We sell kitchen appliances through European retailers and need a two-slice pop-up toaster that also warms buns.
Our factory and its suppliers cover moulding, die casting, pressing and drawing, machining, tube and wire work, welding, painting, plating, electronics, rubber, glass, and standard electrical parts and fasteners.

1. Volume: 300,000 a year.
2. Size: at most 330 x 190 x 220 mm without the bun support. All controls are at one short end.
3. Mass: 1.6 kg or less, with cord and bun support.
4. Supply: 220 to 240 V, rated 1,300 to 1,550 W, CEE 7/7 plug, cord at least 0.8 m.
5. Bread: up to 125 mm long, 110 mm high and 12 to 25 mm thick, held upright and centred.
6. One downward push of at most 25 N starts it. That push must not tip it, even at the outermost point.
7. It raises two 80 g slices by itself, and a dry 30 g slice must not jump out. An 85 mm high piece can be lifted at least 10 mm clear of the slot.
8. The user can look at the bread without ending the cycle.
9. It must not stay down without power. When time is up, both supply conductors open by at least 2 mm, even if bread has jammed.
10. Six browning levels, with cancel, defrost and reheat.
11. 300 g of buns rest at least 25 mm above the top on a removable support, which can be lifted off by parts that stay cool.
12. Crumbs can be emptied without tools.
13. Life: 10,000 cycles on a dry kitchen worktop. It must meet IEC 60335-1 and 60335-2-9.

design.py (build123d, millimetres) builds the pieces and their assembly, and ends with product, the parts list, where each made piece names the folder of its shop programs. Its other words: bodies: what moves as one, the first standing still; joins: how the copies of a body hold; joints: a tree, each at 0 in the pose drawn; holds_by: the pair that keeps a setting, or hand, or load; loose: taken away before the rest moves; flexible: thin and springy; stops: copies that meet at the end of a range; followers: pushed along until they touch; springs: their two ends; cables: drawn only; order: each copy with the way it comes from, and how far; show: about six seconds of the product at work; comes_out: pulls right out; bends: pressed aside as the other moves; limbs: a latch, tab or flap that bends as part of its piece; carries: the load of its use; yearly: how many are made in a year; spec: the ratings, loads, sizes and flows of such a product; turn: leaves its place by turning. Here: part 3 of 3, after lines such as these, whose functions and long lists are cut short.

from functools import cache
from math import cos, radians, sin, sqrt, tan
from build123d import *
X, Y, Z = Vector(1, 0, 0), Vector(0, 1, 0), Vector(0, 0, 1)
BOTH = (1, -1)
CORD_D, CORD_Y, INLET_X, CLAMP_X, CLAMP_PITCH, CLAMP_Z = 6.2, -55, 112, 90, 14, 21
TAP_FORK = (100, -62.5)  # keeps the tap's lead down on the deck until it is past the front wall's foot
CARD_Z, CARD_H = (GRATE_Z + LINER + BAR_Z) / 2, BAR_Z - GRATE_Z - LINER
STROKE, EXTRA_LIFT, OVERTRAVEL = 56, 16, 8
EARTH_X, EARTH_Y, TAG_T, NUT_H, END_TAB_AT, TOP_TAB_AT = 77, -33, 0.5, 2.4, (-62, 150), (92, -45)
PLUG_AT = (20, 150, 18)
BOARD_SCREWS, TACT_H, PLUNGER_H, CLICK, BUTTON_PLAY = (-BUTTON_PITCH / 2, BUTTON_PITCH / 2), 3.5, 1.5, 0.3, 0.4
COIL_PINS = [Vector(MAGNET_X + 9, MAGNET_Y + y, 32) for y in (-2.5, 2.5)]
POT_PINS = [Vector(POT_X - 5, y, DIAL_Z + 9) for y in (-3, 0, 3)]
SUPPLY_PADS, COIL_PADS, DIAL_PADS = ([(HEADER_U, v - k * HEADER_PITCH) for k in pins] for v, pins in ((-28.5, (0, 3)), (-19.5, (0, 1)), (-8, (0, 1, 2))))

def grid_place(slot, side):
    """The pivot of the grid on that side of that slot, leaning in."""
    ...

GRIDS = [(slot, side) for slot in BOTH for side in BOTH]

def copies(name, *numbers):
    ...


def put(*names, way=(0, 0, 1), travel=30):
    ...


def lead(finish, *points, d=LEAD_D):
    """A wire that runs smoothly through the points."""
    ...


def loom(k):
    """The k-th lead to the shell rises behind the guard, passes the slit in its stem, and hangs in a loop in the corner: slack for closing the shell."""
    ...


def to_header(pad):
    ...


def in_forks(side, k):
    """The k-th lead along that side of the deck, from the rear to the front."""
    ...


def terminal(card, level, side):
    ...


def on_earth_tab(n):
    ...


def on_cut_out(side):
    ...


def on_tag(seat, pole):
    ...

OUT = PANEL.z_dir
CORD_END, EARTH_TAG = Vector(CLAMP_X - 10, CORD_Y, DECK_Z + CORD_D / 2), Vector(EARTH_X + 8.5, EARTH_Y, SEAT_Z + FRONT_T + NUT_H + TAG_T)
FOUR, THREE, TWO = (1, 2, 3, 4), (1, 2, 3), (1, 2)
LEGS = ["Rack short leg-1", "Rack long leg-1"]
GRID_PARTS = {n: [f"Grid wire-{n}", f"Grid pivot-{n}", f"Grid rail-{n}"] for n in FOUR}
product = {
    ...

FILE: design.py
    "cables": [
        lead("black rubber", (PLUG_AT[0] + 38, *PLUG_AT[1:]), (90, 140, 8), (118, 85, 4), (117, 0, 8.5), (122, CORD_Y + 14, 8.5), (INLET_X + 6, CORD_Y + 1, 9), (INLET_X - 4, CORD_Y, 15.5),
             (CLAMP_X + 4, CORD_Y, CORD_END.Z), CORD_END, d=CORD_D),
        # Neutral and live to the moving leaves' tags; earth to the chassis, and on to control end and top. The earth core lies in a loop, so that it is the last to go taut
        lead("blue plastic", CORD_END + 1.5 * Y, (79, -49, 17), (84, -36, 17), (88, -20, 18), (88, 12, 18), (91, 24, 23), on_tag(0, 0)),
        lead("brown plastic", CORD_END, (78, -50, 19), (82, -36, 19), (88, -20, 20), (86, 12, 18), (87, 32, 18), (91, 39, 23), on_tag(0, 1)),
        lead("#7fb023 plastic", CORD_END + 1.5 * Z, (76, -51, 20.5), (70, -45, 18), (69, -34, 15.5), (74, -27, 15.2), (82, -25, 15.2), (88, -27, 15.5), (91, -31, 21),
             (89.5, EARTH_Y, 27), EARTH_TAG),
        lead("#7fb023 silicone", EARTH_TAG, (84, -39, 31), (85, -47, 34), *loom(7)[:-2], (102, -70, 75), (100, -70, 125), on_earth_tab(0)),
        lead("#7fb023 silicone", on_earth_tab(0), (100, -52, 152), (96, -46, 165), on_earth_tab(1)),
        # From the live fixed leaf through the thermal fuse and the three cards in series to the neutral one
        lead("white silicone", on_tag(1, 1), (121, 47, 34), (114, 57, 22), (96, 63, 20), *in_forks(1, 1)[::-1], (-108, 30, 54), on_cut_out(1)),
        lead("white silicone", on_cut_out(-1), (-101, -3, 64), (-102, 45, 80), terminal(2, -1, 1)),
        lead("white silicone", terminal(2, 1, -1), (-99, 26, CARD_Z + 14), terminal(1, 1, 1)),
        lead("white silicone", terminal(1, -1, -1), (-99, -26, CARD_Z), terminal(0, 1, 1)),
        lead("white silicone", terminal(0, -1, 1), (-104, -30, 80), (-111, 35, 62), *in_forks(1, 0), (96, 63, 18), (115, 57, 18), (122, 42, 24), (123, 30, 34), on_tag(1, 0)),
        # The tap and neutral feed the board, which feeds the coil and reads the dial: three plugs, so that the shell can be set aside
        lead("red silicone", terminal(0, 0, -1), (-104, -57, 90), *in_forks(-1, 0), (89, -67, 18), (96, -63.5, 18), (*TAP_FORK, 18), (108, -61.5, 24), (105, -60, 33), (98, -57, 41),
             *loom(0), *to_header(SUPPLY_PADS[1])),
        lead("blue silicone", on_tag(1, 0), (121, 16, 34), (121, -8, 28), (115, -32, 18), (111, -46, 26), (101, -54, 30), *loom(1), *to_header(SUPPLY_PADS[0])),
        *[lead("red silicone", pin, pin + (5, -2, -2), (115, -32, 20 + 2 * k), (111, -47, 28 + 2 * k), (100, -54, 32 + 2 * k), *loom(2 + k), *to_header(pad))
          for k, (pin, pad) in enumerate(zip(COIL_PINS, COIL_PADS))],
        *[lead("grey silicone", pin, pin + (4, -2, 5), (114 + 2 * k, -30, 27), (112, -48, 32 + 2 * k), (100, -55, 36 + 2 * k), *loom(4 + k), *to_header(pad))
          for k, (pin, pad) in enumerate(zip(POT_PINS, DIAL_PADS))],
    ],
    "order": [
        put("Base-1"),
        put("Plug-1"), put("Cord clamp-1"), put(*copies("Screw", 9, 10)),
        {"group": "switch", "steps": [put("Switch block-1"), put(*copies("Moving leaf", *TWO)), put(*copies("Contact", 1, 2), way=X), put(*copies("Fixed leaf", *TWO)),
                                      put(*copies("Contact", 3, 4), way=X), put(*copies("Leaf rivet", *FOUR))]},
        put("@switch"), put(*copies("Screw", 7, 8)),
        put("Electromagnet-1"), put(*copies("Screw", 5, 6)),
        {"group": "pot", "steps": [put("Potentiometer-1", "Pot shaft-1"), put("Pot nut-1", way=X)]}, put("@pot"),
        {"group": "chamber", "steps": [
            put("Chamber floor-1"), put(*copies("Outer card", *TWO), "Middle card-1"), put(*copies("Card bar", *THREE)),
            {"group": "rear", "steps": [put("Rear wall-1"), put("Tray spring-1", way=-Z), put(*copies("Wall rivet", 1, 2)), put("Cut out-1"), put(*copies("Wall rivet", 3, 4))]},
            put("@rear", way=-X), put(*copies("Heat shield", *TWO), way=X, travel=170),
            *[step for n, parts in GRID_PARTS.items() for step in (
                {"group": f"grid {n}", "steps": [put(parts[0]), put(*parts[1:], way=GRIDS[n - 1][1] * Y)]},
                {**put(f"@grid {n}", way=X, travel=180), "turn": {"at": grid_place(*GRIDS[n - 1]).position, "axis": -GRIDS[n - 1][1] * X, "angle": 2}})],
            put("Front wall-1", way=X), put(*copies("Grid spring", *TWO), way=-X),
            {"group": "lift", "steps": [
                put("Latch slider-1"), put("Keeper bush-1", way=-Z), put("Keeper-1", way=-Z), put("Keeper rivet-1", way=-Z), put("Actuator-1", way=X), put(*copies("Actuator rivet", *TWO), way=X),
                {"put": ["Spacer-1"], "path": [[0, 0, -OVERTRAVEL - 2], [-20, 0, 0]]}, put("Buffer spring-1", way=-X),
                {"group": "carriage", "steps": [put("Cam plate-1"), put(*copies("Lifter", *TWO), way=-X), put("Carriage-1", way=X), put("Clip bearing-1"), put("Clip bearing-2", way=-Z)]},
                put("@carriage", travel=40)]},
            {"put": ["@lift"], "path": [[0, 0, 1], [190, 0, 0]]},
            put("Bumper-1", way=X), put(*copies("Guide rod", *TWO), travel=175), put("Return spring-1", way=-Y, travel=60), put("Return spring-2", way=Y),
            put("Earth screw-1", way=-Z), put("Earth nut-1", travel=10)]},
        # The cord's cores are soldered to the switch before the chamber is lowered; then the other leads are connected and laid in their forks
        put("@chamber", travel=110), put(*copies("Screw", *FOUR)), put("Earth tag-1", travel=10), put("Earth nut-2", travel=10),
        put("Band-1", travel=180),
        {"group": "shell", "steps": [
            put("Control end-1"), put("Earth tab-1", way=-X), put("Side panel-1", way=-X), put("Side panel-2", way=-X), put("Plain end-1", way=-X),
            {"group": "top", "steps": [put("Top-1"), put("Earth tab-2", *copies("Top lug", *FOUR), way=-Z)]}, put("@top"),
            put(*copies("U nut", 1, 2), way=-Y), put(*copies("U nut", 3, 4), way=Y),
            put("Light guide-1", way=-OUT), put(*copies("Bezel", *THREE), way=OUT), put(*copies("Button", *THREE), way=-OUT),
            {"group": "board", "steps": [put("Timer board-1"), *[put(f"Tact switch-{n}", f"Tact plunger-{n}", way=OUT) for n in THREE]]},
            put("@board", way=-OUT), put(*copies("Screw", 11, 12), way=-OUT)]},
        # The board and the earth lead are plugged in, and the shell is lowered
        put("@shell", travel=180), put(*copies("Foot screw", *FOUR), way=-Z), put(*copies("Pad", *FOUR), way=-Z),
        put("Lever knob-1", way=X, travel=50), put("Dial-1", way=X),
        {"group": "tray", "steps": [put("Crumb tray-1"), put("Tray grip-1")]}, put("@tray", way=-X, travel=200),
        {"group": "rack", "steps": [
            put("Rack rim-1"), put("Rack loop-1", *copies("Rack deck wire", *TWO), *copies("Rack fence", *TWO)),
            *[step for n, s in zip(TWO, BOTH) for step in (
                {"group": f"leg {n}", "steps": [put(LEGS[n - 1]), put(f"Rack tie-{n}", way=-s * X), put(*copies("Rack hook", 2 * n - 1, 2 * n), way=-s * X), put(f"Rack tie-{n + 2}")]},
                put(f"@leg {n}", way=-Z))],
            put("Rack grip-1", way=X), put("Rack grip-2", way=-X)]},
        put("@rack"),
    ],

    "show": [
        {"move": {"rack": 30}, "seconds": 0.6}, {"move": {"dial": 80}, "seconds": 0.6}, {"light": True, "seconds": 0.8}, {"move": {"button 1": BUTTON_PLAY + CLICK}, "seconds": 0.3},
        {"move": {"latch": STROKE, "button 1": 0}, "light": False, "seconds": 0.6}, {"move": {"lever": EXTRA_LIFT}, "seconds": 0.6}, {"move": {"lever": 0}, "seconds": 0.5},
        {"move": {"latch": 0, "buffer": -OVERTRAVEL}, "seconds": 1.2}, {"move": {"buffer": 0}, "light": True, "seconds": 0.4}, {"move": {"rack": 0}, "seconds": 0.6},
    ],
    "carries": [{"on": ["Rack loop-1"], "newtons": 3}],
    "spec": {"grams": 1600, "volts": 230, "watts": 1422, "hot": {"Outer card-1": 600, "Outer card-2": 600, "Middle card-1": 600},
             "loads": [{"on": "Lever knob-1", "newtons": 25}]},
}
